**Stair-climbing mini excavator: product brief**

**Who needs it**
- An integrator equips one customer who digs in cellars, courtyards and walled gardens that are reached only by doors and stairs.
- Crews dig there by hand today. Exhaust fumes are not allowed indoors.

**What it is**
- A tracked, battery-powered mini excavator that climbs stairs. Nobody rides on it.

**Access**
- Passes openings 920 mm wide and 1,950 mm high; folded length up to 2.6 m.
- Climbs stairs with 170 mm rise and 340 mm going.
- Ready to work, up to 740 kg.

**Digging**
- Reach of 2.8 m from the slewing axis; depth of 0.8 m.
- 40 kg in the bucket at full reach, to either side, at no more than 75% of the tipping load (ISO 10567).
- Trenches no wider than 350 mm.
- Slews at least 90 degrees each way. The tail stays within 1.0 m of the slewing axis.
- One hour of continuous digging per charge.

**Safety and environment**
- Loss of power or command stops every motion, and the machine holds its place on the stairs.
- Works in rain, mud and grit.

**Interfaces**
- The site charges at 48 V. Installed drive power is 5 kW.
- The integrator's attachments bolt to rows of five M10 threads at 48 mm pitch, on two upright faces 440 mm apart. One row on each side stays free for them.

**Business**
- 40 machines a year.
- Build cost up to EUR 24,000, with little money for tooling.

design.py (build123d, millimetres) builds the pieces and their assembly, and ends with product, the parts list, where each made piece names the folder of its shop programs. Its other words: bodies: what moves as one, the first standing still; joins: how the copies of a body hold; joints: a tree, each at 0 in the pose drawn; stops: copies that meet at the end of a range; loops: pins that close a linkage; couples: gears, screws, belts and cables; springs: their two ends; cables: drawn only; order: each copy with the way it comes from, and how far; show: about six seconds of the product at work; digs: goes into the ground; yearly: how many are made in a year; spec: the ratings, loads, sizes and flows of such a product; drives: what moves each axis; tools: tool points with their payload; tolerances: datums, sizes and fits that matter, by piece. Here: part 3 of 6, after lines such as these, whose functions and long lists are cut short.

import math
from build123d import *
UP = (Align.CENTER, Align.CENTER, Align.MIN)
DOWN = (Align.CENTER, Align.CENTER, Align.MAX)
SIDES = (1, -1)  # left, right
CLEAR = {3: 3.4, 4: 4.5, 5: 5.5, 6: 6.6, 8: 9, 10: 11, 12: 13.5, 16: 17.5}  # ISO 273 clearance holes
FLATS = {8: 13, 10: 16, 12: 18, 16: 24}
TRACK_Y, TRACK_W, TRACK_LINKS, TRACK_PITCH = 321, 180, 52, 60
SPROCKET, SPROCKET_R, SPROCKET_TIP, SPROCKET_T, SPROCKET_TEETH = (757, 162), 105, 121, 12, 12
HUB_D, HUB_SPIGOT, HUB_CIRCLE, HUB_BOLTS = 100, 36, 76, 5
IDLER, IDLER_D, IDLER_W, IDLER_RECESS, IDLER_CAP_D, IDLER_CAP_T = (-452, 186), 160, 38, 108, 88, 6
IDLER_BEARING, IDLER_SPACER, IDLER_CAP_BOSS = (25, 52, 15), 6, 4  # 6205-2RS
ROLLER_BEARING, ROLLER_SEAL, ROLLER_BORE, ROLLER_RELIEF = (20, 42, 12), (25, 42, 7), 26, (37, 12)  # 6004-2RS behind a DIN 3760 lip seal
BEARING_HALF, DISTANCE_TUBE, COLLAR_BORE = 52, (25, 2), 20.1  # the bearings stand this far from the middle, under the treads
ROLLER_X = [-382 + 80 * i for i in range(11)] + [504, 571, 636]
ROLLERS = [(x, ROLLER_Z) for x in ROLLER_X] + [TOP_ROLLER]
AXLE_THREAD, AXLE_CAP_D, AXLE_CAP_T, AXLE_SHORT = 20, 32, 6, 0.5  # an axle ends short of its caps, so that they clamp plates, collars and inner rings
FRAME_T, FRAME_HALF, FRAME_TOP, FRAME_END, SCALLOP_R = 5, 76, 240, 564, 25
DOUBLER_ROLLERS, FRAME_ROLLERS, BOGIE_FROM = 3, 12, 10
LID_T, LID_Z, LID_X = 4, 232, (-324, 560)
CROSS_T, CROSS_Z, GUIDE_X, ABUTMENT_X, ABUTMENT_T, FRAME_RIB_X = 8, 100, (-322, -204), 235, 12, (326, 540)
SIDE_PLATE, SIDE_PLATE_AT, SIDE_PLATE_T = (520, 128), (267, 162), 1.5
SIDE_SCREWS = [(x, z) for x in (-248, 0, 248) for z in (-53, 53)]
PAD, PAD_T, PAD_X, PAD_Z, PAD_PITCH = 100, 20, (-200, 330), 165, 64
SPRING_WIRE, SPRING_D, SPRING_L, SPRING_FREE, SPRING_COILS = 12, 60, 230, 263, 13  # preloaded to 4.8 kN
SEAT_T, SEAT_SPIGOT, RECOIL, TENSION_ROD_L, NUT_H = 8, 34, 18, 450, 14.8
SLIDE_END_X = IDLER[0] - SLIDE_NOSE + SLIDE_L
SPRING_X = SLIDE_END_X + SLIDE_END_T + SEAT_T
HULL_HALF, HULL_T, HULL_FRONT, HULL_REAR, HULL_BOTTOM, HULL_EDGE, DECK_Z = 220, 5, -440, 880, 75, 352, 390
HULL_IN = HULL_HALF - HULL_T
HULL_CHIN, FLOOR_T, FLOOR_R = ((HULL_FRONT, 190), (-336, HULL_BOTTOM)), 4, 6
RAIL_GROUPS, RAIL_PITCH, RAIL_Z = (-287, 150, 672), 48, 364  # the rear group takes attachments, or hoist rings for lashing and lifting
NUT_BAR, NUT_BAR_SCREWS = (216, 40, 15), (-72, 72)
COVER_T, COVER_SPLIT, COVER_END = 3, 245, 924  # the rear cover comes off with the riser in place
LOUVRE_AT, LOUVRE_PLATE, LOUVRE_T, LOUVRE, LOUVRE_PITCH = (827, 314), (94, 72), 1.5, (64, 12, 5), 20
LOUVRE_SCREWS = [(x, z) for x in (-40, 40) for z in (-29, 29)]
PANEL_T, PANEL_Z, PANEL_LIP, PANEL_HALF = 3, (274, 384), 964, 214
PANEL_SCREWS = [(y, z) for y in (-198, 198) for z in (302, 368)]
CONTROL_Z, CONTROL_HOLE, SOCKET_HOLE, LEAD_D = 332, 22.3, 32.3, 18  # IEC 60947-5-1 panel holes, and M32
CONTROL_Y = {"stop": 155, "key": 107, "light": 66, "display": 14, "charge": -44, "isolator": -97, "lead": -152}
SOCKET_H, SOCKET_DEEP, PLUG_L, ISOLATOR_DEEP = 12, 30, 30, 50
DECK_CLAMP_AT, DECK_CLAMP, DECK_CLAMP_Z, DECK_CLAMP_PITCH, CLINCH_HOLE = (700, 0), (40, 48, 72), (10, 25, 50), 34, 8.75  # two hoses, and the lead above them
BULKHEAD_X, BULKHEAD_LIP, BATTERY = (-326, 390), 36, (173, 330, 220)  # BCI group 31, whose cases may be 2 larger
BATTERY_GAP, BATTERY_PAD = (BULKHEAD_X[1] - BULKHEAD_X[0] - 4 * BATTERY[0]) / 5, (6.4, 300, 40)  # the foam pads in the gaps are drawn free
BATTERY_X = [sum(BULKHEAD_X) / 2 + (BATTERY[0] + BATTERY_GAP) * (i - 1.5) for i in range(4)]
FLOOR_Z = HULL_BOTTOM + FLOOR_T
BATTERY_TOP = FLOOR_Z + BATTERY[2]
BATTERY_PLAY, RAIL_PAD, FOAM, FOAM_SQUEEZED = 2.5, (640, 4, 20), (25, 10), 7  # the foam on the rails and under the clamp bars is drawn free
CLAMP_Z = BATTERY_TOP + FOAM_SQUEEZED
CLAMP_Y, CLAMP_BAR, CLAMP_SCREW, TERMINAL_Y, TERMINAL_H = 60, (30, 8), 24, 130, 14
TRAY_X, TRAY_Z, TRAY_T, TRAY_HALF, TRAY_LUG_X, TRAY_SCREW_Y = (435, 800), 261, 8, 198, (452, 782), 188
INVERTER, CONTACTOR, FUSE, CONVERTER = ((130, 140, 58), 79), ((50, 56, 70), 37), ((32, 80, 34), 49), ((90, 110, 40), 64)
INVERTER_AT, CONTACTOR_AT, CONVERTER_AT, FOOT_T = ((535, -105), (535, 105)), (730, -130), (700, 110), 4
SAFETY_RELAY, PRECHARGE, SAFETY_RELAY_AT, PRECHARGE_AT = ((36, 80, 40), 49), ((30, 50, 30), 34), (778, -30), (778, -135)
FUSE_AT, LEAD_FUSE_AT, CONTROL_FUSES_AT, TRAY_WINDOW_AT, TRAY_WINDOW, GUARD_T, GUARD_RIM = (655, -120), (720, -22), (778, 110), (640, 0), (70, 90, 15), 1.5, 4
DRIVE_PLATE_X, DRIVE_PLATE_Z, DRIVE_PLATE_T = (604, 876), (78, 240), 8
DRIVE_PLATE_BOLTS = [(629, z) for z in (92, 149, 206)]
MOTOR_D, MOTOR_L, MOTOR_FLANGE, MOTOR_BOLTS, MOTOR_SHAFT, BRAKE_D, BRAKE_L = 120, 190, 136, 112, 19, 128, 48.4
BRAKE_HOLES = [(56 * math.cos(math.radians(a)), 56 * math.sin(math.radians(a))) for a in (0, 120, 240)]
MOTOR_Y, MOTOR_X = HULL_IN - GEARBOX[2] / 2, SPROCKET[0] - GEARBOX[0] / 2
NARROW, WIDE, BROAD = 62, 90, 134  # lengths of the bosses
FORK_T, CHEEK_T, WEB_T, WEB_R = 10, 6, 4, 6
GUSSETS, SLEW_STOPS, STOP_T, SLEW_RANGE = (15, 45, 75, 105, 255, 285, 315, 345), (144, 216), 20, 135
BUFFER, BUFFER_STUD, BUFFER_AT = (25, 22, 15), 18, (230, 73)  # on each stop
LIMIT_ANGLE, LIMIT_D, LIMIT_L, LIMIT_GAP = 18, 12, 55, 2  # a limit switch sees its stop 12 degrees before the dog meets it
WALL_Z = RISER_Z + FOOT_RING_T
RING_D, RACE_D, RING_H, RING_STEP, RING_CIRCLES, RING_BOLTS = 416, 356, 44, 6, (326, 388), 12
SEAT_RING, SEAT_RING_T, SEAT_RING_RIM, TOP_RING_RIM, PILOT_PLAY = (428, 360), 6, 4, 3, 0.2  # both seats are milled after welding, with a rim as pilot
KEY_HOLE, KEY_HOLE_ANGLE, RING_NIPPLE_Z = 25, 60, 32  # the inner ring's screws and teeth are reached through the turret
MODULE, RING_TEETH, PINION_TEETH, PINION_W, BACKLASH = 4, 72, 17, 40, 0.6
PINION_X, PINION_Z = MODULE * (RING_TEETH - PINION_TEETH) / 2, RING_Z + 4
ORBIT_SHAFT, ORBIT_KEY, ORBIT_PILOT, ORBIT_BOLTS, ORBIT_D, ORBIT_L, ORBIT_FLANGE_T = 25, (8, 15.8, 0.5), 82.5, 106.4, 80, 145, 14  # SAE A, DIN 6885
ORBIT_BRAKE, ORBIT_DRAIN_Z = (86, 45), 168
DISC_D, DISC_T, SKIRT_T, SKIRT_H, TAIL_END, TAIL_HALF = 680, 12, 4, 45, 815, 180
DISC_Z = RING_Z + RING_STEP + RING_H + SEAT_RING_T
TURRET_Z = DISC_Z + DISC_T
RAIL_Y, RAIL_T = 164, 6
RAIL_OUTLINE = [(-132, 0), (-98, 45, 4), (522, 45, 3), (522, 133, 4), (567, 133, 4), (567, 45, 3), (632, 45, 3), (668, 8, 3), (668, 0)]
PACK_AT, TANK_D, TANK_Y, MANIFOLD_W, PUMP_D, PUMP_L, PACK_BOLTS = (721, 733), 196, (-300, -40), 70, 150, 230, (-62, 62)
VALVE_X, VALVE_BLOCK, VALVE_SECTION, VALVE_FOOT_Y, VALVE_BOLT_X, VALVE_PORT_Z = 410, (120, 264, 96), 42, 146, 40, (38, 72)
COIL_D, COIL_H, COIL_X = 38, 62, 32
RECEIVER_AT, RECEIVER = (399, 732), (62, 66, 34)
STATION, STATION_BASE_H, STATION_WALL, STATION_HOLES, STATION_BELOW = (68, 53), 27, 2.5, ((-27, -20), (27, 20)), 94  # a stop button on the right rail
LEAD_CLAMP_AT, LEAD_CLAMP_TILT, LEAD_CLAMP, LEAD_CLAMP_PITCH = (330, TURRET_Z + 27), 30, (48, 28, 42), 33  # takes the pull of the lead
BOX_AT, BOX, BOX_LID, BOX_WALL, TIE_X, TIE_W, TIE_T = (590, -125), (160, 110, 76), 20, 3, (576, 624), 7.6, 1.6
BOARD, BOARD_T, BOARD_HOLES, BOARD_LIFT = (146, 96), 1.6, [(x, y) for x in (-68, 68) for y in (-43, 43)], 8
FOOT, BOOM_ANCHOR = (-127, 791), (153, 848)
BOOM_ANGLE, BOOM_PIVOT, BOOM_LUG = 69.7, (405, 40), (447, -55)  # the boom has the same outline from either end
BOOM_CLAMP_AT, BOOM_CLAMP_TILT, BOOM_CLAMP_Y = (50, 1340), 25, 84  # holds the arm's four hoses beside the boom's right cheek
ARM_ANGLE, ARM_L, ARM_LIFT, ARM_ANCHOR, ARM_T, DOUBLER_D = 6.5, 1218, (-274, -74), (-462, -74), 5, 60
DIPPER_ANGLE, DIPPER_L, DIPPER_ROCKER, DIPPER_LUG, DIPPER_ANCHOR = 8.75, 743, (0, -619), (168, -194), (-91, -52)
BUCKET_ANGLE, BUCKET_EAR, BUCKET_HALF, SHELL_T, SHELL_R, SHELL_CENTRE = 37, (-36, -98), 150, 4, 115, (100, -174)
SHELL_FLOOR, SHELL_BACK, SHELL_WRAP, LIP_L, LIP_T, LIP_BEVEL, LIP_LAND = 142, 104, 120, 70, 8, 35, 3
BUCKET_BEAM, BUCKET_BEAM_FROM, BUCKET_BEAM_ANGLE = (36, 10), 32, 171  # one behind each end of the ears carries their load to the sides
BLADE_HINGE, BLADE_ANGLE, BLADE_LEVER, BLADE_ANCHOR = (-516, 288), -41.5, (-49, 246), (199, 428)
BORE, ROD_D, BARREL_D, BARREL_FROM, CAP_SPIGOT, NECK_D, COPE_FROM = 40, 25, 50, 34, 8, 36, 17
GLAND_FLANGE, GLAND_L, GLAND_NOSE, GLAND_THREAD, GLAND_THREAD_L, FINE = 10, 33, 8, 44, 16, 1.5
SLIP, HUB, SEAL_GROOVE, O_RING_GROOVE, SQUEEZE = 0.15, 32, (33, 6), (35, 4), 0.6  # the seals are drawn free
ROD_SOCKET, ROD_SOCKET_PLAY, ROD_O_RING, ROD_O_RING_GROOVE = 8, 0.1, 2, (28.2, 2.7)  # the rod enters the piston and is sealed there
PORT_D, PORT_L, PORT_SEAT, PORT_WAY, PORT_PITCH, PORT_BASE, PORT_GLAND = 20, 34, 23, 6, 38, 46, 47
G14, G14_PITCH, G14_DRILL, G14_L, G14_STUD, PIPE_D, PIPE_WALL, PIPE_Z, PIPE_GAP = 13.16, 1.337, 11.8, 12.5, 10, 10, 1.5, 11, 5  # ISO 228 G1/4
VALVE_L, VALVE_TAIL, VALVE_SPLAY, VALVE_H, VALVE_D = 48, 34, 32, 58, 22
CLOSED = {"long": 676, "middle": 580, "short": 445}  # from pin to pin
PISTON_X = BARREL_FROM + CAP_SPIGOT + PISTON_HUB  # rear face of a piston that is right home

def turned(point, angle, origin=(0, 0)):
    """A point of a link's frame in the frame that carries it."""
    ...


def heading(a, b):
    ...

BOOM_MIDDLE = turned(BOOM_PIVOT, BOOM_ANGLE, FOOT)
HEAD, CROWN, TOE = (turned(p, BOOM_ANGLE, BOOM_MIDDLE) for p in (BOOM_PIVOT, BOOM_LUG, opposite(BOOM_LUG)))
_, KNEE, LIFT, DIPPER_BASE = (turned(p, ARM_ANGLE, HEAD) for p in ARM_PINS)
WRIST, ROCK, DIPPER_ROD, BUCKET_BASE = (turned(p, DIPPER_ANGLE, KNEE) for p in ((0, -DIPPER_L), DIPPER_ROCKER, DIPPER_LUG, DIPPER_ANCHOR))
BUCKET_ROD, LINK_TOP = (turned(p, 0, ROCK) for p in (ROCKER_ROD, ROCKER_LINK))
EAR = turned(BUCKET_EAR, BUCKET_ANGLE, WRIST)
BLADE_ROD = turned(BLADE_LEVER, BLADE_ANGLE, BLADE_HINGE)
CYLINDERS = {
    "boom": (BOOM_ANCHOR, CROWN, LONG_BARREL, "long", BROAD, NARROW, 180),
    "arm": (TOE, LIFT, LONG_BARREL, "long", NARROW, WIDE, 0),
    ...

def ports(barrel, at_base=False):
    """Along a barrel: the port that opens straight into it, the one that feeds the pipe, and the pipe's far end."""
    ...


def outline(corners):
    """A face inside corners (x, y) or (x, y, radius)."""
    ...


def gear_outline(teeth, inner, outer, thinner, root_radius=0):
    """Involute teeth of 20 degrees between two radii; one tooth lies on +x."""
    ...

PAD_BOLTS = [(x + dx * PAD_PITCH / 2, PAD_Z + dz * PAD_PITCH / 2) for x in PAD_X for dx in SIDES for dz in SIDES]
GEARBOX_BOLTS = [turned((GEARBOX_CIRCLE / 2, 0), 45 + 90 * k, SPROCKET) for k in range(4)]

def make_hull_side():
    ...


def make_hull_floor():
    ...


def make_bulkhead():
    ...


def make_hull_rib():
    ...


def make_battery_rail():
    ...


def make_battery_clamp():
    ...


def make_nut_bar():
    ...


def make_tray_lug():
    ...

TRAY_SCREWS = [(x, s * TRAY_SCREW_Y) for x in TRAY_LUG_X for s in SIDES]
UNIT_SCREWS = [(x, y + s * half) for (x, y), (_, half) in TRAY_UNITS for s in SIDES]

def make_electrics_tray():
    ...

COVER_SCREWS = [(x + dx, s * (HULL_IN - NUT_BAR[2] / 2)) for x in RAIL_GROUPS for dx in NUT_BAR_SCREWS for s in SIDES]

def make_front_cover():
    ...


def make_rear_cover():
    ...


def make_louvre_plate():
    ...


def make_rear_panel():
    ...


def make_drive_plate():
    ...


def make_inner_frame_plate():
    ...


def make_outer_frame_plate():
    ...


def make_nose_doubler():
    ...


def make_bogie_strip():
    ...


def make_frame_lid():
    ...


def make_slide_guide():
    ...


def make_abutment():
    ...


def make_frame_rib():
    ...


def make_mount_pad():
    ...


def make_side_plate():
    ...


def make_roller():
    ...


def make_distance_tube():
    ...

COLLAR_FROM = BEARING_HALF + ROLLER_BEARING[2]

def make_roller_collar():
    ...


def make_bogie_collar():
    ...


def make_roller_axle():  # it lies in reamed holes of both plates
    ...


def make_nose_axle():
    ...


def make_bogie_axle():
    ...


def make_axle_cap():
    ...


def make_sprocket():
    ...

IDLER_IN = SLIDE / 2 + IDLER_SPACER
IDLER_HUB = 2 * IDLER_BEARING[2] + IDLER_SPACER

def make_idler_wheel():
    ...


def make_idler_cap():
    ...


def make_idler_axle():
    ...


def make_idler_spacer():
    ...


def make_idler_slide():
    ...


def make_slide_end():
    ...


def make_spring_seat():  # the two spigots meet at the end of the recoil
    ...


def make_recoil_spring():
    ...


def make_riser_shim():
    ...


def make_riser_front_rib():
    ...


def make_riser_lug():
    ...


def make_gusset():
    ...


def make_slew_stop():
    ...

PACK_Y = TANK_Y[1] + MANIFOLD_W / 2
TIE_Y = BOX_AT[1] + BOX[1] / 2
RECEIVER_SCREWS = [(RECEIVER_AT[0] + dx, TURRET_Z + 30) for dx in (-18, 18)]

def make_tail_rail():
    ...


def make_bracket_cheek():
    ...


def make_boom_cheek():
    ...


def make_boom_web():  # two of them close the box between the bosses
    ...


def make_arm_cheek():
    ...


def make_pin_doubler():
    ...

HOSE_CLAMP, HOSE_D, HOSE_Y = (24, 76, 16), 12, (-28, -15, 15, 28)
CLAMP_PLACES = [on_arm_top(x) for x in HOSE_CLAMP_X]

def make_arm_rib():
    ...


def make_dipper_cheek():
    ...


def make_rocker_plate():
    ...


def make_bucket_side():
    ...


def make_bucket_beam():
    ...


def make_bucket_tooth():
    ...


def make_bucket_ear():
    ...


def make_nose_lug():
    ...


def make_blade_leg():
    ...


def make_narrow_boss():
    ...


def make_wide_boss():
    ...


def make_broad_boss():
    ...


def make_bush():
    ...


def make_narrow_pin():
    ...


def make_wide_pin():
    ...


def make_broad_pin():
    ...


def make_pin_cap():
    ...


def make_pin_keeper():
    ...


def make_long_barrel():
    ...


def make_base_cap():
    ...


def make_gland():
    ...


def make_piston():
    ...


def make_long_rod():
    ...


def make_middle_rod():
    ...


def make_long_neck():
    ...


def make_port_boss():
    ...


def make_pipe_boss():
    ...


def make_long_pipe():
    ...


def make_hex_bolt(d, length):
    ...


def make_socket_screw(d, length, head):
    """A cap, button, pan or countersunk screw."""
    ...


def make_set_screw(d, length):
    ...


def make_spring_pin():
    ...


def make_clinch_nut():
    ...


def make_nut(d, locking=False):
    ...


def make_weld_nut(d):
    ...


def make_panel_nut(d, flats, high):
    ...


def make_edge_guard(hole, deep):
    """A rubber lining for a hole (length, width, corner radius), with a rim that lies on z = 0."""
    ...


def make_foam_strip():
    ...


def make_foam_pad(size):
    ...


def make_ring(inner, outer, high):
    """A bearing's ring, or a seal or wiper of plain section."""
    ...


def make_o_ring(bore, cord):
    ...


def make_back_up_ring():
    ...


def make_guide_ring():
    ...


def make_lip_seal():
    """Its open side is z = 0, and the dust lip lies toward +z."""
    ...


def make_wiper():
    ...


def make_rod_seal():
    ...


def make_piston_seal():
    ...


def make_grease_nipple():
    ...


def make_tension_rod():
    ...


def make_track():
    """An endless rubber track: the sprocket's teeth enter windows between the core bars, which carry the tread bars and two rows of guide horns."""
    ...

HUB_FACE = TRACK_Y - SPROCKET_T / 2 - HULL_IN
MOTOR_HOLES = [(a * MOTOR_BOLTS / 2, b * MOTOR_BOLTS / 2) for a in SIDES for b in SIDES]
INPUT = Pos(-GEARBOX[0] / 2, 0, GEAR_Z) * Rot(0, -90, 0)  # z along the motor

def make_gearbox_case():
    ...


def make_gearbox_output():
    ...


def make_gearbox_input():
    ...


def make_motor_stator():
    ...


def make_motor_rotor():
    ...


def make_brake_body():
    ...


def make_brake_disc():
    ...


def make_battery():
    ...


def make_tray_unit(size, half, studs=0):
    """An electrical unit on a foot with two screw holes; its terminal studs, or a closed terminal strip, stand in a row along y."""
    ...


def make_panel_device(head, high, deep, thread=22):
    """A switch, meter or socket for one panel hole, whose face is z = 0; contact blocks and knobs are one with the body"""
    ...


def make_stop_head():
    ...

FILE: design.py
def make_station_base():
    with BuildPart() as base:
        with BuildSketch():
            RectangleRounded(STATION[0], STATION[0], 5)
        extrude(amount=STATION_BASE_H)
        with Locations(Pos(0, 0, STATION_BASE_H / 2) * Rot(0, -90, 0)):  # cable gland
            Cylinder(11, STATION[0] / 2 + BOX_GLAND_L, align=UP)
        with BuildSketch(Plane.XY.offset(STATION_WALL)):
            RectangleRounded(STATION[0] - 2 * STATION_WALL, STATION[0] - 2 * STATION_WALL, 3)
        extrude(amount=STATION_BASE_H, mode=Mode.SUBTRACT)
        with Locations(*STATION_HOLES):
            Hole(CLEAR[4] / 2)
    return base.part


def make_station_lid():  # its captive screws and contact blocks are left out
    high = STATION[1] - STATION_BASE_H
    with BuildPart() as lid:
        with BuildSketch():
            RectangleRounded(STATION[0], STATION[0], 5)
        extrude(amount=high)
        fillet(lid.edges().group_by(Axis.Z)[-1], 2)
        Cylinder(29.5 / 2, high + 11, align=UP)
        with BuildSketch():
            RectangleRounded(STATION[0] - 2 * STATION_WALL, STATION[0] - 2 * STATION_WALL, 3)
        extrude(amount=high - STATION_WALL, mode=Mode.SUBTRACT)
    return lid.part


def make_key_switch():
    with BuildPart() as switch:
        add(make_panel_device(30, 9, 45))
        with Locations((0, 0, 9)):
            Box(22, 3, 26, align=UP)
    return switch.part


def make_isolator():
    with BuildPart() as switch:
        add(make_panel_device(40, 36, ISOLATOR_DEEP))
        with Locations((0, 0, 14)):  # the grip's flats
            with GridLocations(0, 40, 1, 2):
                Box(44, 22, 24, align=UP, mode=Mode.SUBTRACT)
    return switch.part


def make_lead_socket():
    with BuildPart() as socket:
        add(make_panel_device(41, SOCKET_H, SOCKET_DEEP, 32))
        with Locations((0, 0, SOCKET_H)):
            Hole(26 / 2, SOCKET_H)
    return socket.part


def make_lead_plug():
    with BuildPart() as plug:
        Cylinder(38 / 2, PLUG_L - 12, align=UP)  # bayonet ring
        Cylinder(26 / 2, PLUG_L, align=UP)
        Cylinder(25.8 / 2, SOCKET_H - 1, align=DOWN)
    return plug.part


def make_inner_race():
    pitch = MODULE * RING_TEETH / 2
    with BuildPart() as race:
        with BuildSketch():
            Circle((RACE_D - PILOT_PLAY) / 2)
            add(gear_outline(RING_TEETH, pitch - 0.75 * MODULE, pitch + 1.25 * MODULE, -BACKLASH / 2), mode=Mode.SUBTRACT)
        extrude(amount=RING_H)
        with Locations((0, 0, RING_H / 2)):  # the row of balls
            Torus(RACE_D / 2, 7)
        with Locations((0, 0, RING_H)):
            with PolarLocations(RING_CIRCLES[0] / 2, RING_BOLTS, 15):
                CounterBoreHole(CLEAR[12] / 2, 10, 13)
    return race.part


RING_NIPPLE = Pos(0, RING_D / 2, RING_NIPPLE_Z) * Rot(-90, 0, 0)


def make_outer_race():
    with BuildPart() as race:
        Cylinder(RING_D / 2, RING_H, align=UP)
        Hole(RACE_D / 2 + 0.1)
        with Locations((0, 0, RING_H / 2 - RING_STEP)):
            Torus(RACE_D / 2, 7.05, mode=Mode.SUBTRACT)
        with Locations((0, 0, RING_H)):
            with PolarLocations(RING_CIRCLES[1] / 2, RING_BOLTS, 15):
                Hole(12 / 2, 24)
        with Locations(RING_NIPPLE):
            Hole(6 / 2, 8)
    return race.part


def make_buffer_stud():
    with BuildPart() as stud:
        Cylinder(6 / 2, BUFFER_STUD, align=DOWN)
        Cylinder(BUFFER[0] / 2 - 1, 1.5, align=UP)
    return stud.part


def make_buffer_rubber():
    with BuildPart() as rubber:
        Cone(BUFFER[0] / 2, BUFFER[1] / 2, BUFFER[2], align=UP)
        fillet(rubber.edges().group_by(Axis.Z)[-1], 1.2)
        Cylinder(BUFFER[0] / 2 - 1, 1.5, align=UP, mode=Mode.SUBTRACT)
    return rubber.part


def make_limit_switch():
    with BuildPart() as switch:
        Cylinder(LIMIT_D / 2, LIMIT_L, align=UP)
    return switch.part


def make_hole_plug():
    """Its rim lies on the plate, and its barb springs out under it."""
    bore, under = KEY_HOLE / 2, -DISC_T - 0.2
    with BuildPart() as plug:
        with BuildSketch(Plane.XZ):
            Polygon((0, 2), (bore + 1.5, 2), (bore + 2.5, 0), (bore, 0), (bore, under), (bore + 0.8, under), (bore - 1, under - 3), (bore - 2.5, under - 3),
                    (bore - 2.5, 0), (0, 0), align=None)
        revolve(axis=Axis.Z)
    return plug.part


ORBIT_PORTS, ORBIT_PORT_X = [(s * 18, 105) for s in SIDES], 62


def make_slew_motor_case():
    with BuildPart() as case:
        with BuildSketch():
            Circle(48)
            SlotCenterToCenter(ORBIT_BOLTS, 25, rotation=90)
            with GridLocations(0, ORBIT_BOLTS, 1, 2):
                Circle(CLEAR[12] / 2, mode=Mode.SUBTRACT)
        extrude(amount=ORBIT_FLANGE_T)
        Cylinder(ORBIT_D / 2, ORBIT_L, align=UP)
        with Locations((0, 0, ORBIT_L)):  # springs close its disc brake, and the pressure in either port opens it
            Cylinder(ORBIT_BRAKE[0] / 2, ORBIT_BRAKE[1], align=UP)
        with Locations(Pos(0, 0, ORBIT_DRAIN_Z) * Rot(0, 90, 0)):
            Cylinder(7, ORBIT_PORT_X, align=UP)
        Cylinder(ORBIT_PILOT / 2, 8, align=DOWN)
        with Locations(*[Pos(0, y, z) * Rot(0, 90, 0) for y, z in ORBIT_PORTS]):
            Cylinder(9, ORBIT_PORT_X, align=UP)
        with Locations((0, 0, 90)):
            Cylinder(32.1 / 2, 100, align=DOWN, mode=Mode.SUBTRACT)
            Cylinder(56.2 / 2, 30.2, mode=Mode.SUBTRACT)
    return case.part


KEY = (7, ORBIT_KEY[0], 32)
KEY_X = ORBIT_SHAFT / 2 - 4


def make_slew_motor_shaft():
    """Stands on the pinion's lower face."""
    with BuildPart() as shaft:
        with Locations((0, 0, PINION_W)):
            Cylinder(ORBIT_SHAFT / 2, PINION_W - 0.5, align=DOWN)
            Cylinder(32 / 2, TURRET_Z - PINION_Z - PINION_W + 90, align=UP)
        with Locations((0, 0, TURRET_Z - PINION_Z + 90)):
            Cylinder(56 / 2, 30)
        with Locations((KEY_X, 0, PINION_W / 2)):
            add(make_pinion_key(), mode=Mode.SUBTRACT)
        Cylinder(8 / 2, 20, align=UP, mode=Mode.SUBTRACT)
    return shaft.part


def make_pinion_key():
    with BuildPart() as key:
        with BuildSketch(Plane.YZ):
            SlotOverall(KEY[2], KEY[1], rotation=90)
        extrude(amount=KEY[0])
        chamfer(key.edges().group_by(Axis.X)[-1], 0.4)
    return key.part


SECTION_Y = [VALVE_SECTION * (k - 2.5) for k in range(6)]
COIL_AT = [(dx * COIL_X, y) for y in SECTION_Y for dx in SIDES]
FITTING_L, PRESSURE_PORT_Z, RETURN_PORT = 36, 180, (VALVE_SECTION, 60)


def make_valve_stack():
    long, wide, high = VALVE_BLOCK
    with BuildPart() as stack:
        Box(*VALVE_BLOCK, align=UP)
        with Locations((0, 0, high)):  # the joints of the sections
            with GridLocations(0, VALVE_SECTION, 1, 5):
                Box(long, 1, 4, mode=Mode.SUBTRACT)
        with BuildSketch():
            RectangleRounded(long - 10, 2 * VALVE_FOOT_Y + 22, 6)
            with GridLocations(2 * VALVE_BOLT_X, 2 * VALVE_FOOT_Y, 2, 2):
                Circle(CLEAR[8] / 2, mode=Mode.SUBTRACT)
        extrude(amount=10)
        with Locations(*[Pos(-long / 2, y, z) * Rot(0, -90, 0) for y in SECTION_Y for z in VALVE_PORT_Z], Pos(long / 2, *RETURN_PORT) * Rot(0, 90, 0)):
            Cylinder(9, FITTING_L, align=UP)
        Cylinder(9, PRESSURE_PORT_Z, align=UP)
        with Locations(*[(x, y, high) for x, y in COIL_AT]):
            Hole(16 / 2, 20)
    return stack.part


def make_valve_coil():
    with BuildPart() as coil:
        Cylinder(COIL_D / 2, COIL_H - 12, align=UP)
        Box(26, 26, COIL_H + 10, align=UP)  # its plug
        Cylinder(16 / 2, 16, align=DOWN)
    return coil.part


# The power pack lies along y; its pieces are drawn about that axis, z toward the tank
PACK_DROP, PACK_PORT, PACK_RETURN, RELAY_AT = PACK_AT[1] - TURRET_Z, (-42, 132), (-128, -43), (-PUMP_D / 2 - 18, 0, -90)
TANK_WALL, PUMP_FLANGE = 3, (TANK_D, 10)
TANK_SPIGOT, TANK_O_RING, TANK_O_RING_Z, TANK_GROOVE = 34, (184, 4), 26, 5.4  # the seal lies between the oil and the screws
TANK_SCREWS = [Rot(0, 0, angle) * Pos(TANK_D / 2, 0, 10) * Rot(0, 90, 0) for angle in (30, 150, 210, 330)]
PUMP_SCREWS = [turned((PUMP_D / 2 + 13, 0), angle) for angle in (45, 135, 225, 315)]


def make_pump_manifold():
    with BuildPart() as manifold:
        with BuildSketch():
            Circle(TANK_D / 2)
            Rectangle(160, PACK_DROP, align=(Align.CENTER, Align.MAX))
        extrude(amount=MANIFOLD_W / 2, both=True)
        with Locations(Rot(-90, 0, 0)):
            Cylinder(11, PACK_PORT[1] + 10, align=UP)
        for x, y in (PACK_PORT, PACK_RETURN):
            with Locations(Pos(0, y) * Rot(0, -90, 0)):
                Cylinder(9, -x, align=UP)
        with Locations(*[Pos(x, -PACK_DROP) * Rot(90, 0, 0) for x in PACK_BOLTS]):
            Hole(12 / 2, 22)
        Cylinder(TANK_D / 2 - TANK_WALL, MANIFOLD_W / 2 + TANK_SPIGOT, align=UP)
        chamfer(manifold.edges().group_by(Axis.Z)[-1], 1)
        with BuildSketch(Plane.XZ):
            with Locations((TANK_O_RING[0] / 2, MANIFOLD_W / 2 + TANK_O_RING_Z)):
                Rectangle(TANK_O_RING[1], TANK_GROOVE, align=(Align.MIN, Align.CENTER))
        revolve(axis=Axis.Z, mode=Mode.SUBTRACT)
        with Locations(*[Pos(0, 0, MANIFOLD_W / 2) * place for place in TANK_SCREWS]):
            Hole(6 / 2, 14)
        with Locations(*[Pos(*p, -MANIFOLD_W / 2) for p in PUMP_SCREWS]):
            Hole(8 / 2, 14)
    return manifold.part


def make_oil_tank():
    long = TANK_Y[1] - TANK_Y[0]
    with BuildPart() as tank:
        Cylinder(TANK_D / 2, long, align=UP)
        fillet(tank.edges().group_by(Axis.Z)[-1], 14)
        with Locations(Pos(0, 0, long - 45) * Rot(-90, 0, 0)):  # filler and breather
            Cylinder(16, TANK_D / 2 + 24, align=UP)
        Cylinder(TANK_D / 2 - TANK_WALL, long - 15, align=UP, mode=Mode.SUBTRACT)
        with Locations(*TANK_SCREWS):
            Hole(CLEAR[6] / 2, 5)
    return tank.part


def make_pump_motor():
    with BuildPart() as motor:
        Cylinder(PUMP_D / 2, PUMP_L, align=DOWN)
        fillet(motor.edges().group_by(Axis.Z)[0], 12)
        with Locations(RELAY_AT):  # its start relay
            Box(50, 50, 60)
        Cylinder(PUMP_FLANGE[0] / 2, PUMP_FLANGE[1], align=DOWN)
        with Locations(*PUMP_SCREWS):
            Hole(CLEAR[8] / 2, PUMP_FLANGE[1])
    return motor.part


def make_receiver():
    with BuildPart() as case:
        Box(*RECEIVER, align=UP)
        fillet(case.edges().filter_by(Axis.Z), 5)
    return case.part


def make_receiver_foot():
    with BuildPart() as foot:
        with BuildSketch():
            add(outline([(-32, -94, 4), (32, -94, 4), (32, RECEIVER[1] / 2, 4), (-32, RECEIVER[1] / 2, 4)]))
            with Locations(*[(x - RECEIVER_AT[0], z - RECEIVER_AT[1]) for x, z in RECEIVER_SCREWS]):
                Circle(CLEAR[6] / 2, mode=Mode.SUBTRACT)
        extrude(amount=FOOT_T)
    return foot.part


BOX_GLANDS, BOX_CABLES, BOX_GLAND_Z, BOX_GLAND_L = (-39, -13, 13, 39), (6, 8, 8, 5), 25.5, 22


def make_control_box():
    high = BOX[2] - BOX_LID
    with BuildPart() as box:
        with BuildSketch():
            RectangleRounded(*BOX[:2], 4)
        extrude(amount=high)
        for y, d in zip(BOX_GLANDS, BOX_CABLES):  # cable glands
            with Locations(Pos(-BOX[0] / 2, y, BOX_GLAND_Z) * Rot(0, -90, 0)):
                Cylinder(12, BOX_GLAND_L, align=UP)
                Cylinder(d / 2, 2 * BOX_GLAND_L, mode=Mode.SUBTRACT)
        with Locations((0, 0, BOX_WALL)):
            Box(BOX[0] - 2 * BOX_WALL, BOX[1] - 2 * BOX_WALL, high, align=UP, mode=Mode.SUBTRACT)
            with Locations(*BOARD_HOLES):
                Cylinder(3.5, BOARD_LIFT, align=UP)
                Cylinder(3 / 2, BOARD_LIFT, align=UP, mode=Mode.SUBTRACT)
    return box.part


def make_control_box_lid():  # its four captive screws and its gasket are left out
    with BuildPart() as lid:
        with BuildSketch():
            RectangleRounded(*BOX[:2], 4)
        extrude(amount=BOX_LID)
        chamfer(lid.edges().group_by(Axis.Z)[0], 1)
        Box(BOX[0] - 2 * BOX_WALL, BOX[1] - 2 * BOX_WALL, BOX_LID - BOX_WALL, align=UP, mode=Mode.SUBTRACT)
    return lid.part

def make_cable_tie():
    """Goes round the control box, the shelf's edge and the rail."""
    rail, low = TURRET_Z + RAIL_OUTLINE[1][1], DISC_Z - BOX[2]
    inside = outline([(-TAIL_HALF, low), (TIE_Y, low), (TIE_Y, TURRET_Z), (-RAIL_Y, rail), (-RAIL_Y - RAIL_T, rail), (-TAIL_HALF, TURRET_Z)])
    with BuildPart() as tie:
        with BuildSketch(Plane.YZ):
            add(inside)
            offset(amount=TIE_T)
            add(inside, mode=Mode.SUBTRACT)
        extrude(amount=TIE_W / 2, both=True)
        with Locations((0, 12 - TAIL_HALF, low)):  # its head and its cut end
            Box(TIE_W + 5, 12, 8, align=DOWN)
            Box(TIE_W, TIE_T, 13, align=DOWN)
    return tie.part


def make_lock_valve():
    """One body for both ports of a cylinder, with the pilot piston in the bridge between them; its two hose tails point to +x."""
    with BuildPart() as valve:
        with GridLocations(PORT_PITCH, 0, 2, 1):
            Cylinder(VALVE_D / 2, VALVE_H, align=UP)
        with Locations((0, 0, VALVE_H / 2)):
            Box(PORT_PITCH, 16, 18)
        with Locations(*[Pos(-s * PORT_PITCH / 2, 0, VALVE_L) * Rot(0, 0, s * VALVE_SPLAY) * Rot(0, 90, 0) for s in SIDES]):
            Cylinder(7.5, VALVE_TAIL, align=UP)
        with GridLocations(PORT_PITCH, 0, 2, 1):
            Hole(14.5 / 2)
    return valve.part


def make_banjo_bolt():  # its bonded seals and its oil ways are left out
    with BuildPart() as bolt:
        Cylinder(G14 / 2, VALVE_H + G14_STUD, align=DOWN)
        with BuildSketch():
            RegularPolygon(19 / 2, 6, major_radius=False)
        extrude(amount=7)
    return bolt.part


def make_port_plug():
    with BuildPart() as plug:
        Cylinder(G14 / 2, G14_STUD, align=DOWN)
        Cylinder(20.5 / 2, 2, align=UP)  # its bonded seal
        Cylinder(9, 5, align=UP)
        with BuildSketch(Plane.XY.offset(5)):
            RegularPolygon(3, 6, major_radius=False)
        extrude(amount=-7, mode=Mode.SUBTRACT)
    return plug.part


def make_lead_clamp():  # its two halves are drawn as one
    with BuildPart() as clamp:
        Box(*LEAD_CLAMP, align=UP)
        with Locations(Pos(0, 0, LEAD_CLAMP[2] / 2) * Rot(90, 0, 0)):
            Hole(LEAD_D / 2)
        with GridLocations(LEAD_CLAMP_PITCH, 0, 2, 1):
            Hole(CLEAR[6] / 2)
    return clamp.part


def make_deck_clamp():  # its layers are drawn as one
    with BuildPart() as clamp:
        Box(*DECK_CLAMP, align=UP)
        for z, d in zip(DECK_CLAMP_Z, (HOSE_D, HOSE_D, LEAD_D)):
            with Locations(Pos(0, 0, z) * Rot(0, 90, 0)):
                Hole(d / 2)
        with GridLocations(0, DECK_CLAMP_PITCH, 1, 2):
            Hole(CLEAR[6] / 2)
    return clamp.part


def make_hose_clamp():  # its two halves are drawn as one
    with BuildPart() as clamp:
        Box(*HOSE_CLAMP, align=UP)
        with Locations(*[Pos(0, y, HOSE_CLAMP[2] / 2) * Rot(0, 90, 0) for y in HOSE_Y]):
            Hole(HOSE_D / 2)
        Hole(CLEAR[6] / 2)
    return clamp.part


# Places

SIDE = Rot(90, 0, 0)  # the frame of the side view
FLIP = Rot(180, 0, 0)
ALONG_X = Rot(0, 90, 0)  # turns z into x


def frame(origin, angle=0):
    return SIDE * Location(origin, angle)


def out(place, side, distance):
    """On a place's axis, so far to one side, with z pointing away from the middle."""
    return place * (FLIP if side < 0 else Location()) * Pos(0, 0, distance)


def ends(place, distance):
    return [out(place, side, distance) for side in SIDES]


def cheeks(place, gap, thickness):
    """Two like plates, left and right, each this far from the middle."""
    return [place * Pos(0, 0, gap), place * Pos(0, 0, -gap - thickness)]


def across(x, y=0, z=0):
    """A cross plate whose front face is at x."""
    return Location(Plane.YZ.offset(x)) * Pos(y, z)


def on_track(side, point, outward=1):
    """In the middle plane of one track, z outward or inward."""
    return out(out(frame(point), side, TRACK_Y), outward, 0)


def on_hull(points, y):
    return [out(frame(p), s, y) for s in SIDES for p in points]


def frame_plates(outward, layer=0):
    return [cheeks(SIDE, TRACK_Y + outward * (FRAME_HALF + (layer + 0.5) * FRAME_T) - FRAME_T / 2, FRAME_T)[k] for k in (0, 1)]


def radial(angle, z, thickness):
    return Rot(0, 0, angle) * Pos(0, thickness / 2, z) * SIDE


TRACK_MIDDLES = [-s * TRACK_Y for s in SIDES]
ROLLER_AT = [on_track(s, p) for s in SIDES for p in ROLLERS]
ON_BOGIE = [FRAME_ROLLERS <= k < len(ROLLER_X) for _ in SIDES for k in range(len(ROLLERS))]
OUTER_GRIP = [FRAME_HALF + FRAME_T * (1 + (k < DOUBLER_ROLLERS or BOGIE_FROM <= k < len(ROLLER_X))) for _ in SIDES for k in range(len(ROLLERS))]
INNER_GRIP = [FRAME_HALF + FRAME_T * (1 + (BOGIE_FROM <= k < len(ROLLER_X))) for _ in SIDES for k in range(len(ROLLERS))]
AXLE_PLATES = [round((outer + inner - 2 * FRAME_HALF) / FRAME_T) for outer, inner in zip(OUTER_GRIP, INNER_GRIP)]
AXLE_ENDS = [out(place, s, grip) for place, *grips in zip(ROLLER_AT, OUTER_GRIP, INNER_GRIP) for s, grip in zip(SIDES, grips)]
ROLLER_BEARING_AT = [end for place in ROLLER_AT for end in ends(place, BEARING_HALF)]
WHEEL_AT = [on_track(s, IDLER, o) for s in SIDES for o in SIDES]
IDLER_BEARING_AT = [place * Pos(0, 0, IDLER_IN + z) for place in WHEEL_AT for z in (0, IDLER_BEARING[2] + IDLER_SPACER)]
GEARBOX_AT = on_hull([SPROCKET], HULL_IN)
MOTOR_AT = [Pos(MOTOR_X, -s * MOTOR_Y, SPROCKET[1]) * Rot(0, -90, 0) for s in SIDES]
ROD_FRONT = SLIDE_END_X - 22
PRELOAD_X = SPRING_X + SPRING_L + SEAT_T


def axles(plates):
    """Those that pass through so many plates."""
    return [place * Pos(0, 0, (outer - inner) / 2) for place, outer, inner, count in zip(ROLLER_AT, OUTER_GRIP, INNER_GRIP, AXLE_PLATES) if count == plates]


def collars(on_bogie):
    return [end for place, bogie in zip(ROLLER_AT, ON_BOGIE) if bogie == on_bogie for end in ends(place, COLLAR_FROM)]


def on_slide(x):
    return [Pos(x, y, IDLER[1]) * ALONG_X for y in TRACK_MIDDLES]


HULL_RIB_AT = [Pos(x, -s * HULL_IN, FLOOR_Z) * Rot(0, 0, 90 * s) * SIDE * Pos(0, 0, -CHEEK_T / 2) for s in SIDES for x in PAD_X]
CLAMP_BOLTS = [(x + way * CLAMP_SCREW, s * CLAMP_Y) for x, way in zip(BULKHEAD_X, (-1, 1)) for s in SIDES]
TRAY_TOP = TRAY_Z + TRAY_T


def on_panel(name, x=PANEL_T):
    return Pos(HULL_REAR + x, CONTROL_Y[name], CONTROL_Z) * ALONG_X


BOOM, ARM, DIPPER = frame(BOOM_MIDDLE, BOOM_ANGLE), frame(HEAD, ARM_ANGLE), frame(KNEE, DIPPER_ANGLE)
BUCKET, BLADE, LINK = frame(WRIST, BUCKET_ANGLE), frame(BLADE_HINGE, BLADE_ANGLE), frame(LINK_TOP, heading(LINK_TOP, EAR))
BUCKET_BACK = BUCKET * Location(SHELL_CENTRE, -90 - SHELL_WRAP) * Pos(SHELL_R - SHELL_T, -SHELL_BACK)  # the inner edge of its top, x outward
BEAM_SEAT = math.sqrt((SHELL_R - SHELL_T) ** 2 - (BUCKET_BEAM[1] / 2) ** 2)  # the lower beam stands on both corners in the shell's curve
BEAM_PLACES = [BUCKET_BACK * Pos(0, BUCKET_BEAM_FROM), BUCKET * Location(SHELL_CENTRE, BUCKET_BEAM_ANGLE) * Pos(BEAM_SEAT, -BUCKET_BEAM[1] / 2)]
BOOM_CLAMP = Pos(0, BOOM_CLAMP_Y, 0) * frame(BOOM_CLAMP_AT, BOOM_CLAMP_TILT) * Rot(-90, 0, 0) * Pos(0, 0, -HOSE_CLAMP[2] / 2)
HOSE_CLAMPS = [*[ARM * place for place in CLAMP_PLACES], BOOM_CLAMP]
PACK = Pos(0, PACK_Y, 0) * frame(PACK_AT)
BOX_PLACE = Pos(*BOX_AT, DISC_Z - BOX[2])
RECEIVER_PLACE = out(frame(RECEIVER_AT), 1, RAIL_Y + RAIL_T)
LEAD_CLAMP_PLACE = out(frame(LEAD_CLAMP_AT, LEAD_CLAMP_TILT), 1, RAIL_Y + RAIL_T)
STATION_PLACE = frame(RECEIVER_AT) * Rot(0, 180, 0) * Pos(0, 0, RAIL_Y + RAIL_T + FOOT_T)
BUFFER_PLACES = [out(Rot(0, 0, angle) * frame(BUFFER_AT) * Pos(0, WALL_Z), s, STOP_T / 2) for angle, s in zip(SLEW_STOPS, SIDES)]

# name: place, length of the boss, the way its grease nipple points, the body of the boss, and that of the fork with the pin
PIVOTS = {
    "foot": (FOOT, BROAD, 290, "boom", "turret"),
    "head": (HEAD, WIDE, 110, "boom", "arm"),
    "knee": (KNEE, WIDE, 130, "dipper", "arm"),
    "rock": (ROCK, WIDE, DIPPER_ANGLE + 180, "dipper", "rocker"),
    "wrist": (WRIST, WIDE, DIPPER_ANGLE + 270, "dipper", "bucket"),
    "hinge": (BLADE_HINGE, BROAD, 240, "blade", "carrier"),
    "link top": (LINK_TOP, WIDE, 180, "link", "rocker"),
    "ear": (EAR, WIDE, 270, "link", "bucket"),
    "boom base": (BOOM_ANCHOR, BROAD, 0, "boom barrel", "turret"),
    "arm base": (TOE, NARROW, 180, "arm barrel", "boom"),
    "dipper base": (DIPPER_BASE, WIDE, 290, "dipper barrel", "arm"),
    "bucket base": (BUCKET_BASE, NARROW, 180, "bucket barrel", "dipper"),
    "blade base": (BLADE_ANCHOR, NARROW, 0, "blade barrel", "carrier"),
    "boom rod": (CROWN, NARROW, 0, "boom rod", "boom"),
    "arm rod": (LIFT, WIDE, 200, "arm rod", "arm"),
    "dipper rod": (DIPPER_ROD, NARROW, 280, "dipper rod", "dipper"),
    "bucket rod": (BUCKET_ROD, WIDE, 180, "bucket rod", "rocker"),
    "blade rod": (BLADE_ROD, WIDE, 90, "blade rod", "blade"),
}
FORK_ANGLE = {"carrier": 0, "turret": 0, "rocker": 0, "boom": BOOM_ANGLE, "arm": ARM_ANGLE, "dipper": DIPPER_ANGLE, "bucket": BUCKET_ANGLE, "blade": BLADE_ANGLE}


def pivots(length=None):
    return [frame(at, way) for at, boss_length, way, *_ in PIVOTS.values() if length in (None, boss_length)]


def pins(length):
    return [frame(at, FORK_ANGLE[fork]) for at, boss_length, _, _, fork in PIVOTS.values() if length == boss_length]


def at_pivots(distance, sides=SIDES):
    """The ends of each pivot, x toward its peg; distance is a function of the boss's length."""
    return [out(frame(at, FORK_ANGLE[fork]), s, distance(length)) for at, length, _, _, fork in PIVOTS.values() for s in sides]


def cylinder(name, z=0, roll=True):
    """On a cylinder's axis, z from its base pin; y is the side of the ports, or with roll off x is along the pins."""
    base, tip, *_, turn = CYLINDERS[name]
    return frame(base, heading(base, tip)) * ALONG_X * Pos(0, 0, z) * Rot(0, 0, turn * roll)


def length_of(name):
    return math.dist(*CYLINDERS[name][:2])


def stroke_out(name):
    return length_of(name) - CLOSED[CYLINDERS[name][3]]


def gland_at(z):
    return [cylinder(name, c[2] - GLAND_FLANGE + z) for name, c in CYLINDERS.items()]


def piston_at(z, rod_size=None):
    return [cylinder(name, PISTON_X + stroke_out(name) + z) for name, c in CYLINDERS.items() if rod_size in (None, c[3])]


def port(name, k, height=0):
    """On a port's axis, with x toward the cylinder's base."""
    return cylinder(name, ports(CYLINDERS[name][2], name == "blade")[k]) * Location(Plane((0, PORT_SEAT + height, 0), (0, 0, -1), (0, 1, 0)))


def lock_valve(name):
    return port(name, int(name == "blade"), PORT_L) * Pos(PORT_PITCH / 2, 0)


def hose_tail(name, k):
    return port(name, k, PORT_L + VALVE_L) * Rot(0, 0, VALVE_SPLAY * (1 if k == (name == "blade") else -1)) * Pos(VALVE_TAIL, 0)


def pipe_at(name):
    return cylinder(name, sum(ports(CYLINDERS[name][2], name == "blade")[1:]) / 2) * Pos(0, PORT_SEAT + PIPE_Z)


if __name__ == "__main__":
    hull_side, bulkhead, battery_rail, nut_bar, tray_lug = make_hull_side(), make_bulkhead(), make_battery_rail(), make_nut_bar(), make_tray_lug()
    battery, battery_clamp, louvre_plate, drive_plate = make_battery(), make_battery_clamp(), make_louvre_plate(), make_drive_plate()
    inner_plate, outer_plate, doubler, bogie_strip = make_inner_frame_plate(), make_outer_frame_plate(), make_nose_doubler(), make_bogie_strip()
    frame_lid, guide, abutment, frame_rib, pad, side_plate = make_frame_lid(), make_slide_guide(), make_abutment(), make_frame_rib(), make_mount_pad(), make_side_plate()
    roller, roller_axle, nose_axle, bogie_axle, axle_cap = make_roller(), make_roller_axle(), make_nose_axle(), make_bogie_axle(), make_axle_cap()
    distance_tube, roller_collar, bogie_collar, lip_seal = make_distance_tube(), make_roller_collar(), make_bogie_collar(), make_lip_seal()
    battery_pad, rail_pad = make_foam_pad(BATTERY_PAD), make_foam_pad(RAIL_PAD)
    shim, clinch_nut, hole_plug = make_riser_shim(), make_clinch_nut(), make_hole_plug()
    buffer_stud, buffer_rubber, limit_switch, limit_nut = make_buffer_stud(), make_buffer_rubber(), make_limit_switch(), make_panel_nut(LIMIT_D, FLATS[12], 6)
    keeper, peg, banjo_bolt, set_screw, stop_head = make_pin_keeper(), make_spring_pin(), make_banjo_bolt(), make_set_screw(4, 6), make_stop_head()
    roller_inner, roller_outer = make_ring(ROLLER_BEARING[0], 26.9, ROLLER_BEARING[2]), make_ring(27, *ROLLER_BEARING[1:])
    idler_inner, idler_outer = make_ring(IDLER_BEARING[0], 33.6, IDLER_BEARING[2]), make_ring(33.7, *IDLER_BEARING[1:])
    wheel, idler_cap, idler_axle, spacer = make_idler_wheel(), make_idler_cap(), make_idler_axle(), make_idler_spacer()
    slide, slide_end, seat, spring, tension_rod = make_idler_slide(), make_slide_end(), make_spring_seat(), make_recoil_spring(), make_tension_rod()
    track, sprocket, gearbox_case, gearbox_output, gearbox_input = make_track(), make_sprocket(), make_gearbox_case(), make_gearbox_output(), make_gearbox_input()
    stator, rotor, brake, brake_disc, inverter = make_motor_stator(), make_motor_rotor(), make_brake_body(), make_brake_disc(), make_tray_unit(*INVERTER, 5)
    front_rib, riser_lug, gusset, slew_stop, tail_rail = make_riser_front_rib(), make_riser_lug(), make_gusset(), make_slew_stop(), make_tail_rail()
    bracket_cheek, boom_cheek, boom_web, arm_cheek, arm_rib = make_bracket_cheek(), make_boom_cheek(), make_boom_web(), make_arm_cheek(), make_arm_rib()
    pin_doubler, dipper_cheek, rocker_plate = make_pin_doubler(), make_dipper_cheek(), make_rocker_plate()
    bucket_side, bucket_beam = make_bucket_side(), make_bucket_beam()
    tooth, bucket_ear, nose_lug, blade_leg, coil, tie = make_bucket_tooth(), make_bucket_ear(), make_nose_lug(), make_blade_leg(), make_valve_coil(), make_cable_tie()
    narrow_boss, wide_boss, broad_boss, bush, nipple = make_narrow_boss(), make_wide_boss(), make_broad_boss(), make_bush(), make_grease_nipple()
    narrow_pin, wide_pin, broad_pin, pin_cap, hose_clamp = make_narrow_pin(), make_wide_pin(), make_broad_pin(), make_pin_cap(), make_hose_clamp()
    long_barrel, base_cap, gland, piston, long_rod, middle_rod = make_long_barrel(), make_base_cap(), make_gland(), make_piston(), make_long_rod(), make_middle_rod()
    long_neck, port_boss, pipe_boss, long_pipe, valve, plug = make_long_neck(), make_port_boss(), make_pipe_boss(), make_long_pipe(), make_lock_valve(), make_port_plug()
    o_ring, rod_seal, wiper, piston_seal = make_o_ring(O_RING_GROOVE[0], 3), make_rod_seal(), make_wiper(), make_piston_seal()
    rod_o_ring, guide_ring, back_up_ring = make_o_ring(ROD_D, ROD_O_RING), make_guide_ring(), make_back_up_ring()
    m8_bolt, m10_bolt, m12_short, m12_bolt = make_hex_bolt(8, 20), make_hex_bolt(10, 30), make_hex_bolt(12, 20), make_hex_bolt(12, 30)
    m12_bracket, m6_weld_nut, m8_weld_nut, hull_rib, foam = make_hex_bolt(12, 25), make_weld_nut(6), make_weld_nut(8), make_hull_rib(), make_foam_strip()
    m3_pan, m4_pan, m4_long = (make_socket_screw(*size, "pan") for size in ((3, 8), (4, 6), (4, 8)))
    m6_button, m6_panel, m6_tray, m6_long = (make_socket_screw(6, length, "button") for length in (10, 12, 16, 25))
    m6_clamp, m6_brake, m6_deck, m8_cap, m12_cap, m12_motor = (make_socket_screw(*size, "cap") for size in ((6, 50), (6, 60), (6, 80), (8, 25), (12, 45), (12, 30)))
    m8_sunk, m12_sunk, m12_ring = (make_socket_screw(*size, "sunk") for size in ((8, 25), (12, 25), (12, 40)))
    m12_nut, m16_nut, m16_lock_nut, panel_nut = make_nut(12, True), make_nut(16), make_nut(16, True), make_panel_nut(22, 28, 5)

    assembly = Compound(children=[
        *[place * hull_side for place in cheeks(SIDE, HULL_IN, HULL_T)],  # Hull side
        SIDE * make_hull_floor(),  # Hull floor-1
        *[Pos(x, 0, FLOOR_Z) * Rot(0, 0, turn) * SIDE * bulkhead for x, turn in zip(BULKHEAD_X, (180, 0))],  # Bulkhead
        *[place * battery_rail for place in cheeks(frame((sum(BULKHEAD_X) / 2, FLOOR_Z)), BATTERY[1] / 2 + BATTERY_PLAY, FLOOR_T)],  # Battery rail
        *[place * hull_rib for place in HULL_RIB_AT],  # Hull rib
        *[place * FLIP * m8_weld_nut for place in on_hull(DRIVE_PLATE_BOLTS, HULL_IN) + [Pos(*p, CLAMP_Z - FLOOR_T) for p in CLAMP_BOLTS]],  # Large weld nut
        *[place * FLIP * m6_weld_nut for place in [Pos(HULL_REAR - FLOOR_T, *p) * ALONG_X for p in PANEL_SCREWS] + [ARM * p * Pos(0, 0, -WEB_T) for p in CLAMP_PLACES]],  # Small weld nut
        *[place * nut_bar for x in RAIL_GROUPS for place in cheeks(frame((x, DECK_Z)), HULL_IN - NUT_BAR[2], NUT_BAR[2])],  # Nut bar
        *[Pos(x, y, TRAY_Z - CROSS_T) * Rot(0, 0, 180 * (y < 0)) * tray_lug for x, y in TRAY_SCREWS],  # Tray lug
        *[place * drive_plate for place in cheeks(SIDE, HULL_HALF, DRIVE_PLATE_T)],  # Drive plate
        *[place * gearbox_case for place in GEARBOX_AT],  # Gearbox case
        *[place * gearbox_output for place in GEARBOX_AT],  # Gearbox output
        *[place * INPUT * gearbox_input for place in GEARBOX_AT],  # Gearbox input
        *[place * stator for place in MOTOR_AT],  # Motor stator
        *[place * INPUT * rotor for place in GEARBOX_AT],  # Motor rotor
        *[place * Pos(0, 0, MOTOR_L) * brake for place in MOTOR_AT],  # Brake body
        *[place * INPUT * Pos(0, 0, MOTOR_L + 14) * brake_disc for place in GEARBOX_AT],  # Brake disc
        *[place * Pos(*p, MOTOR_L + BRAKE_L) * m6_brake for place in MOTOR_AT for p in BRAKE_HOLES],  # Brake screw
        *[place * Pos(*p, 12) * m8_cap for place in MOTOR_AT for p in MOTOR_HOLES],  # Motor screw
        *[place * m12_bolt for place in on_hull(GEARBOX_BOLTS, HULL_HALF + DRIVE_PLATE_T)],  # Gearbox bolt
        *[place * m8_bolt for place in on_hull(DRIVE_PLATE_BOLTS, HULL_HALF + DRIVE_PLATE_T)],  # Drive plate bolt, thread lock
        *[place * Pos(0, 0, HUB_FACE) * sprocket for place in GEARBOX_AT],  # Sprocket
        *[place * Pos(*turned((0, HUB_CIRCLE / 2), 360 * k / HUB_BOLTS), HUB_FACE + SPROCKET_T) * m12_sunk for place in GEARBOX_AT for k in range(HUB_BOLTS)],  # Sprocket screw
        *[place * inner_plate for place in frame_plates(-1)],  # Inner frame plate
        *[place * outer_plate for place in frame_plates(1)],  # Outer frame plate
        *[place * doubler for place in frame_plates(1, 1)],  # Nose doubler
        *[place * bogie_strip for place in frame_plates(1, 1) + frame_plates(-1, 1)],  # Bogie strip
        *[Pos(0, y, LID_Z) * frame_lid for y in TRACK_MIDDLES],  # Frame lid
        *[across(x, y, CROSS_Z) * guide for y in TRACK_MIDDLES for x in GUIDE_X],  # Slide guide
        *[across(ABUTMENT_X, y, CROSS_Z) * abutment for y in TRACK_MIDDLES],  # Abutment
        *[across(x, y, CROSS_Z) * frame_rib for y in TRACK_MIDDLES for x in FRAME_RIB_X],  # Frame rib
        *[place * pad for place in on_hull([(x, PAD_Z) for x in PAD_X], HULL_HALF)],  # Mount pad
        *[place * FLIP * m12_short for place in on_hull(PAD_BOLTS, HULL_IN)],  # Frame bolt, thread lock
        *[place * side_plate for place in on_hull([SIDE_PLATE_AT], TRACK_Y + FRAME_HALF + FRAME_T)],  # Side plate
        *[place * m4_pan for place in on_hull([turned(p, 0, SIDE_PLATE_AT) for p in SIDE_SCREWS], TRACK_Y + FRAME_HALF + FRAME_T + SIDE_PLATE_T)],  # Side plate screw, thread lock
        *[place * roller for place in ROLLER_AT],  # Roller
        *[place * roller_outer for place in ROLLER_BEARING_AT],  # Roller bearing outer
        *[place * roller_inner for place in ROLLER_BEARING_AT],  # Roller bearing inner
        *[place * Pos(0, 0, ROLLER_BEARING[2]) * lip_seal for place in ROLLER_BEARING_AT],  # Roller seal
        *[place * distance_tube for place in ROLLER_AT],  # Distance tube
        *[place * roller_collar for place in collars(False)],  # Roller collar
        *[place * bogie_collar for place in collars(True)],  # Bogie collar
        *[place * roller_axle for place in axles(2)],  # Roller axle
        *[place * nose_axle for place in axles(3)],  # Nose axle
        *[place * bogie_axle for place in axles(4)],  # Bogie axle
        *[place * axle_cap for place in AXLE_ENDS],  # Axle cap
        *[place * Pos(0, 0, AXLE_CAP_T) * m8_sunk for place in AXLE_ENDS],  # Axle screw
        *[on_track(s, IDLER) * slide for s in SIDES],  # Idler slide
        *[place * slide_end for place in on_slide(SLIDE_END_X)],  # Slide end
        *[on_track(s, IDLER) * idler_axle for s in SIDES],  # Idler axle
        *[place * Pos(0, 0, -IDLER_SPACER) * spacer for place in IDLER_BEARING_AT],  # Idler spacer
        *[place * idler_inner for place in IDLER_BEARING_AT],  # Idler bearing inner
        *[place * idler_outer for place in IDLER_BEARING_AT],  # Idler bearing outer
        *[place * Pos(0, 0, IDLER_IN) * wheel for place in WHEEL_AT],  # Idler wheel
        *[place * Pos(0, 0, IDLER_IN + IDLER_HUB) * idler_cap for place in WHEEL_AT],  # Idler cap
        *[place * Pos(0, 0, IDLER_IN + IDLER_HUB + IDLER_CAP_BOSS + IDLER_CAP_T) * m8_sunk for place in WHEEL_AT],  # Idler screw
        *[place * FLIP * tension_rod for place in on_slide(ROD_FRONT)],  # Tension rod
        *[place * FLIP * m16_lock_nut for place in on_slide(SLIDE_END_X)],  # Rod head nut
        *[place * seat for place in on_slide(SPRING_X) + [p * FLIP for p in on_slide(SPRING_X + SPRING_L)]],  # Spring seat
        *[place * spring for place in on_slide(SPRING_X)],  # Recoil spring
        *[place * m16_nut for x in (PRELOAD_X, ABUTMENT_X - NUT_H, ABUTMENT_X + ABUTMENT_T) for place in on_slide(x)],  # Tension nut
        *[Pos(0, y, 0) * SIDE * track for y in TRACK_MIDDLES],  # Track
        *[Pos(x, 0, FLOOR_Z) * battery for x in BATTERY_X],  # Battery
        *[Pos(BULKHEAD_X[0] + BATTERY_GAP / 2 + k * (BATTERY[0] + BATTERY_GAP), 0, BATTERY_TOP - BATTERY_PAD[2] + 5) * battery_pad for k in range(5)],  # Battery pad
        *[Pos(sum(BULKHEAD_X) / 2, -s * (BATTERY[1] + BATTERY_PLAY) / 2, FLOOR_Z + RAIL_PAD[2] / 2 + 3) * rail_pad for s in SIDES],  # Rail pad
        *[Pos(sum(BULKHEAD_X) / 2, s * CLAMP_Y, CLAMP_Z) * battery_clamp for s in SIDES],  # Battery clamp
        *[Pos(sum(BULKHEAD_X) / 2, s * CLAMP_Y, CLAMP_Z) * foam for s in SIDES],  # Foam strip
        *[Pos(*p, CLAMP_Z + CLAMP_BAR[1]) * m8_bolt for p in CLAMP_BOLTS],  # Clamp bolt, thread lock
        Pos(0, 0, TRAY_Z) * make_electrics_tray(),  # Electrics tray-1
        *[Pos(*p, TRAY_TOP) * m6_tray for p in TRAY_SCREWS],  # Tray screw, thread lock
        *[Pos(*p, TRAY_TOP) * inverter for p in INVERTER_AT],  # Traction inverter
        Pos(*CONTACTOR_AT, TRAY_TOP) * make_tray_unit(*CONTACTOR, 2),  # Main contactor-1
        Pos(*FUSE_AT, TRAY_TOP) * make_tray_unit(*FUSE, 2),  # Main fuse-1
        Pos(*LEAD_FUSE_AT, TRAY_TOP) * make_tray_unit(*FUSE, 2),  # Turret fuse-1
        Pos(*CONTROL_FUSES_AT, TRAY_TOP) * make_tray_unit(*FUSE, 3),  # Control fuse box-1
        Pos(*TRAY_WINDOW_AT, TRAY_TOP) * make_edge_guard(TRAY_WINDOW, TRAY_T + 1),  # Tray edge guard-1
        Pos(*CONVERTER_AT, TRAY_TOP) * make_tray_unit(*CONVERTER, 4),  # Converter-1
        Pos(*SAFETY_RELAY_AT, TRAY_TOP) * make_tray_unit(*SAFETY_RELAY),  # Safety relay-1
        Pos(*PRECHARGE_AT, TRAY_TOP) * make_tray_unit(*PRECHARGE),  # Precharge module-1
        *[Pos(*p, TRAY_TOP + FOOT_T) * m6_panel for p in UNIT_SCREWS],  # Unit screw, thread lock
        Pos(HULL_REAR, 0, 0) * SIDE * make_rear_panel(),  # Rear panel-1
        *[Pos(HULL_REAR + PANEL_T, *p) * ALONG_X * m6_panel for p in PANEL_SCREWS],  # Panel screw, thread lock
        on_panel("stop") * make_panel_device(29.5, 11, 47),  # Emergency stop body-1
        on_panel("stop", PANEL_T + 11) * stop_head,  # Emergency stop head-1
        on_panel("key") * make_key_switch(),  # Key switch-1
        on_panel("display") * make_panel_device(52, 10, 35),  # Display-1
        on_panel("light") * make_panel_device(30, 20, 35),  # Flashing light-1
        on_panel("charge") * make_panel_device(40, 18, 40),  # Charging socket-1
        on_panel("lead") * make_lead_socket(),  # Lead socket-1

        on_panel("lead", PANEL_T + SOCKET_H) * make_lead_plug(),  # Lead plug-1
        on_panel("lead", 0) * FLIP * make_panel_nut(32, 41, 7),  # Socket nut-1
        on_panel("isolator") * make_isolator(),  # Battery isolator-1
        *[on_panel(name, 0) * FLIP * panel_nut for name in CONTROL_Y if name != "lead"],  # Panel nut
        *[place * louvre_plate for place in (frame(LOUVRE_AT) * Rot(0, turn, 0) * Pos(0, 0, HULL_HALF) for turn in (0, 180))],  # Louvre plate
        *[place * m4_pan for place in on_hull([turned(p, 0, LOUVRE_AT) for p in LOUVRE_SCREWS], HULL_HALF + LOUVRE_T)],  # Louvre screw, thread lock
        Pos(0, 0, DECK_Z) * make_front_cover(),  # Front cover-1
        Pos(0, 0, DECK_Z) * make_rear_cover(),  # Rear cover-1
        *[Pos(*p, DECK_Z + COVER_T) * m6_button for p in COVER_SCREWS],  # Cover screw, thread lock
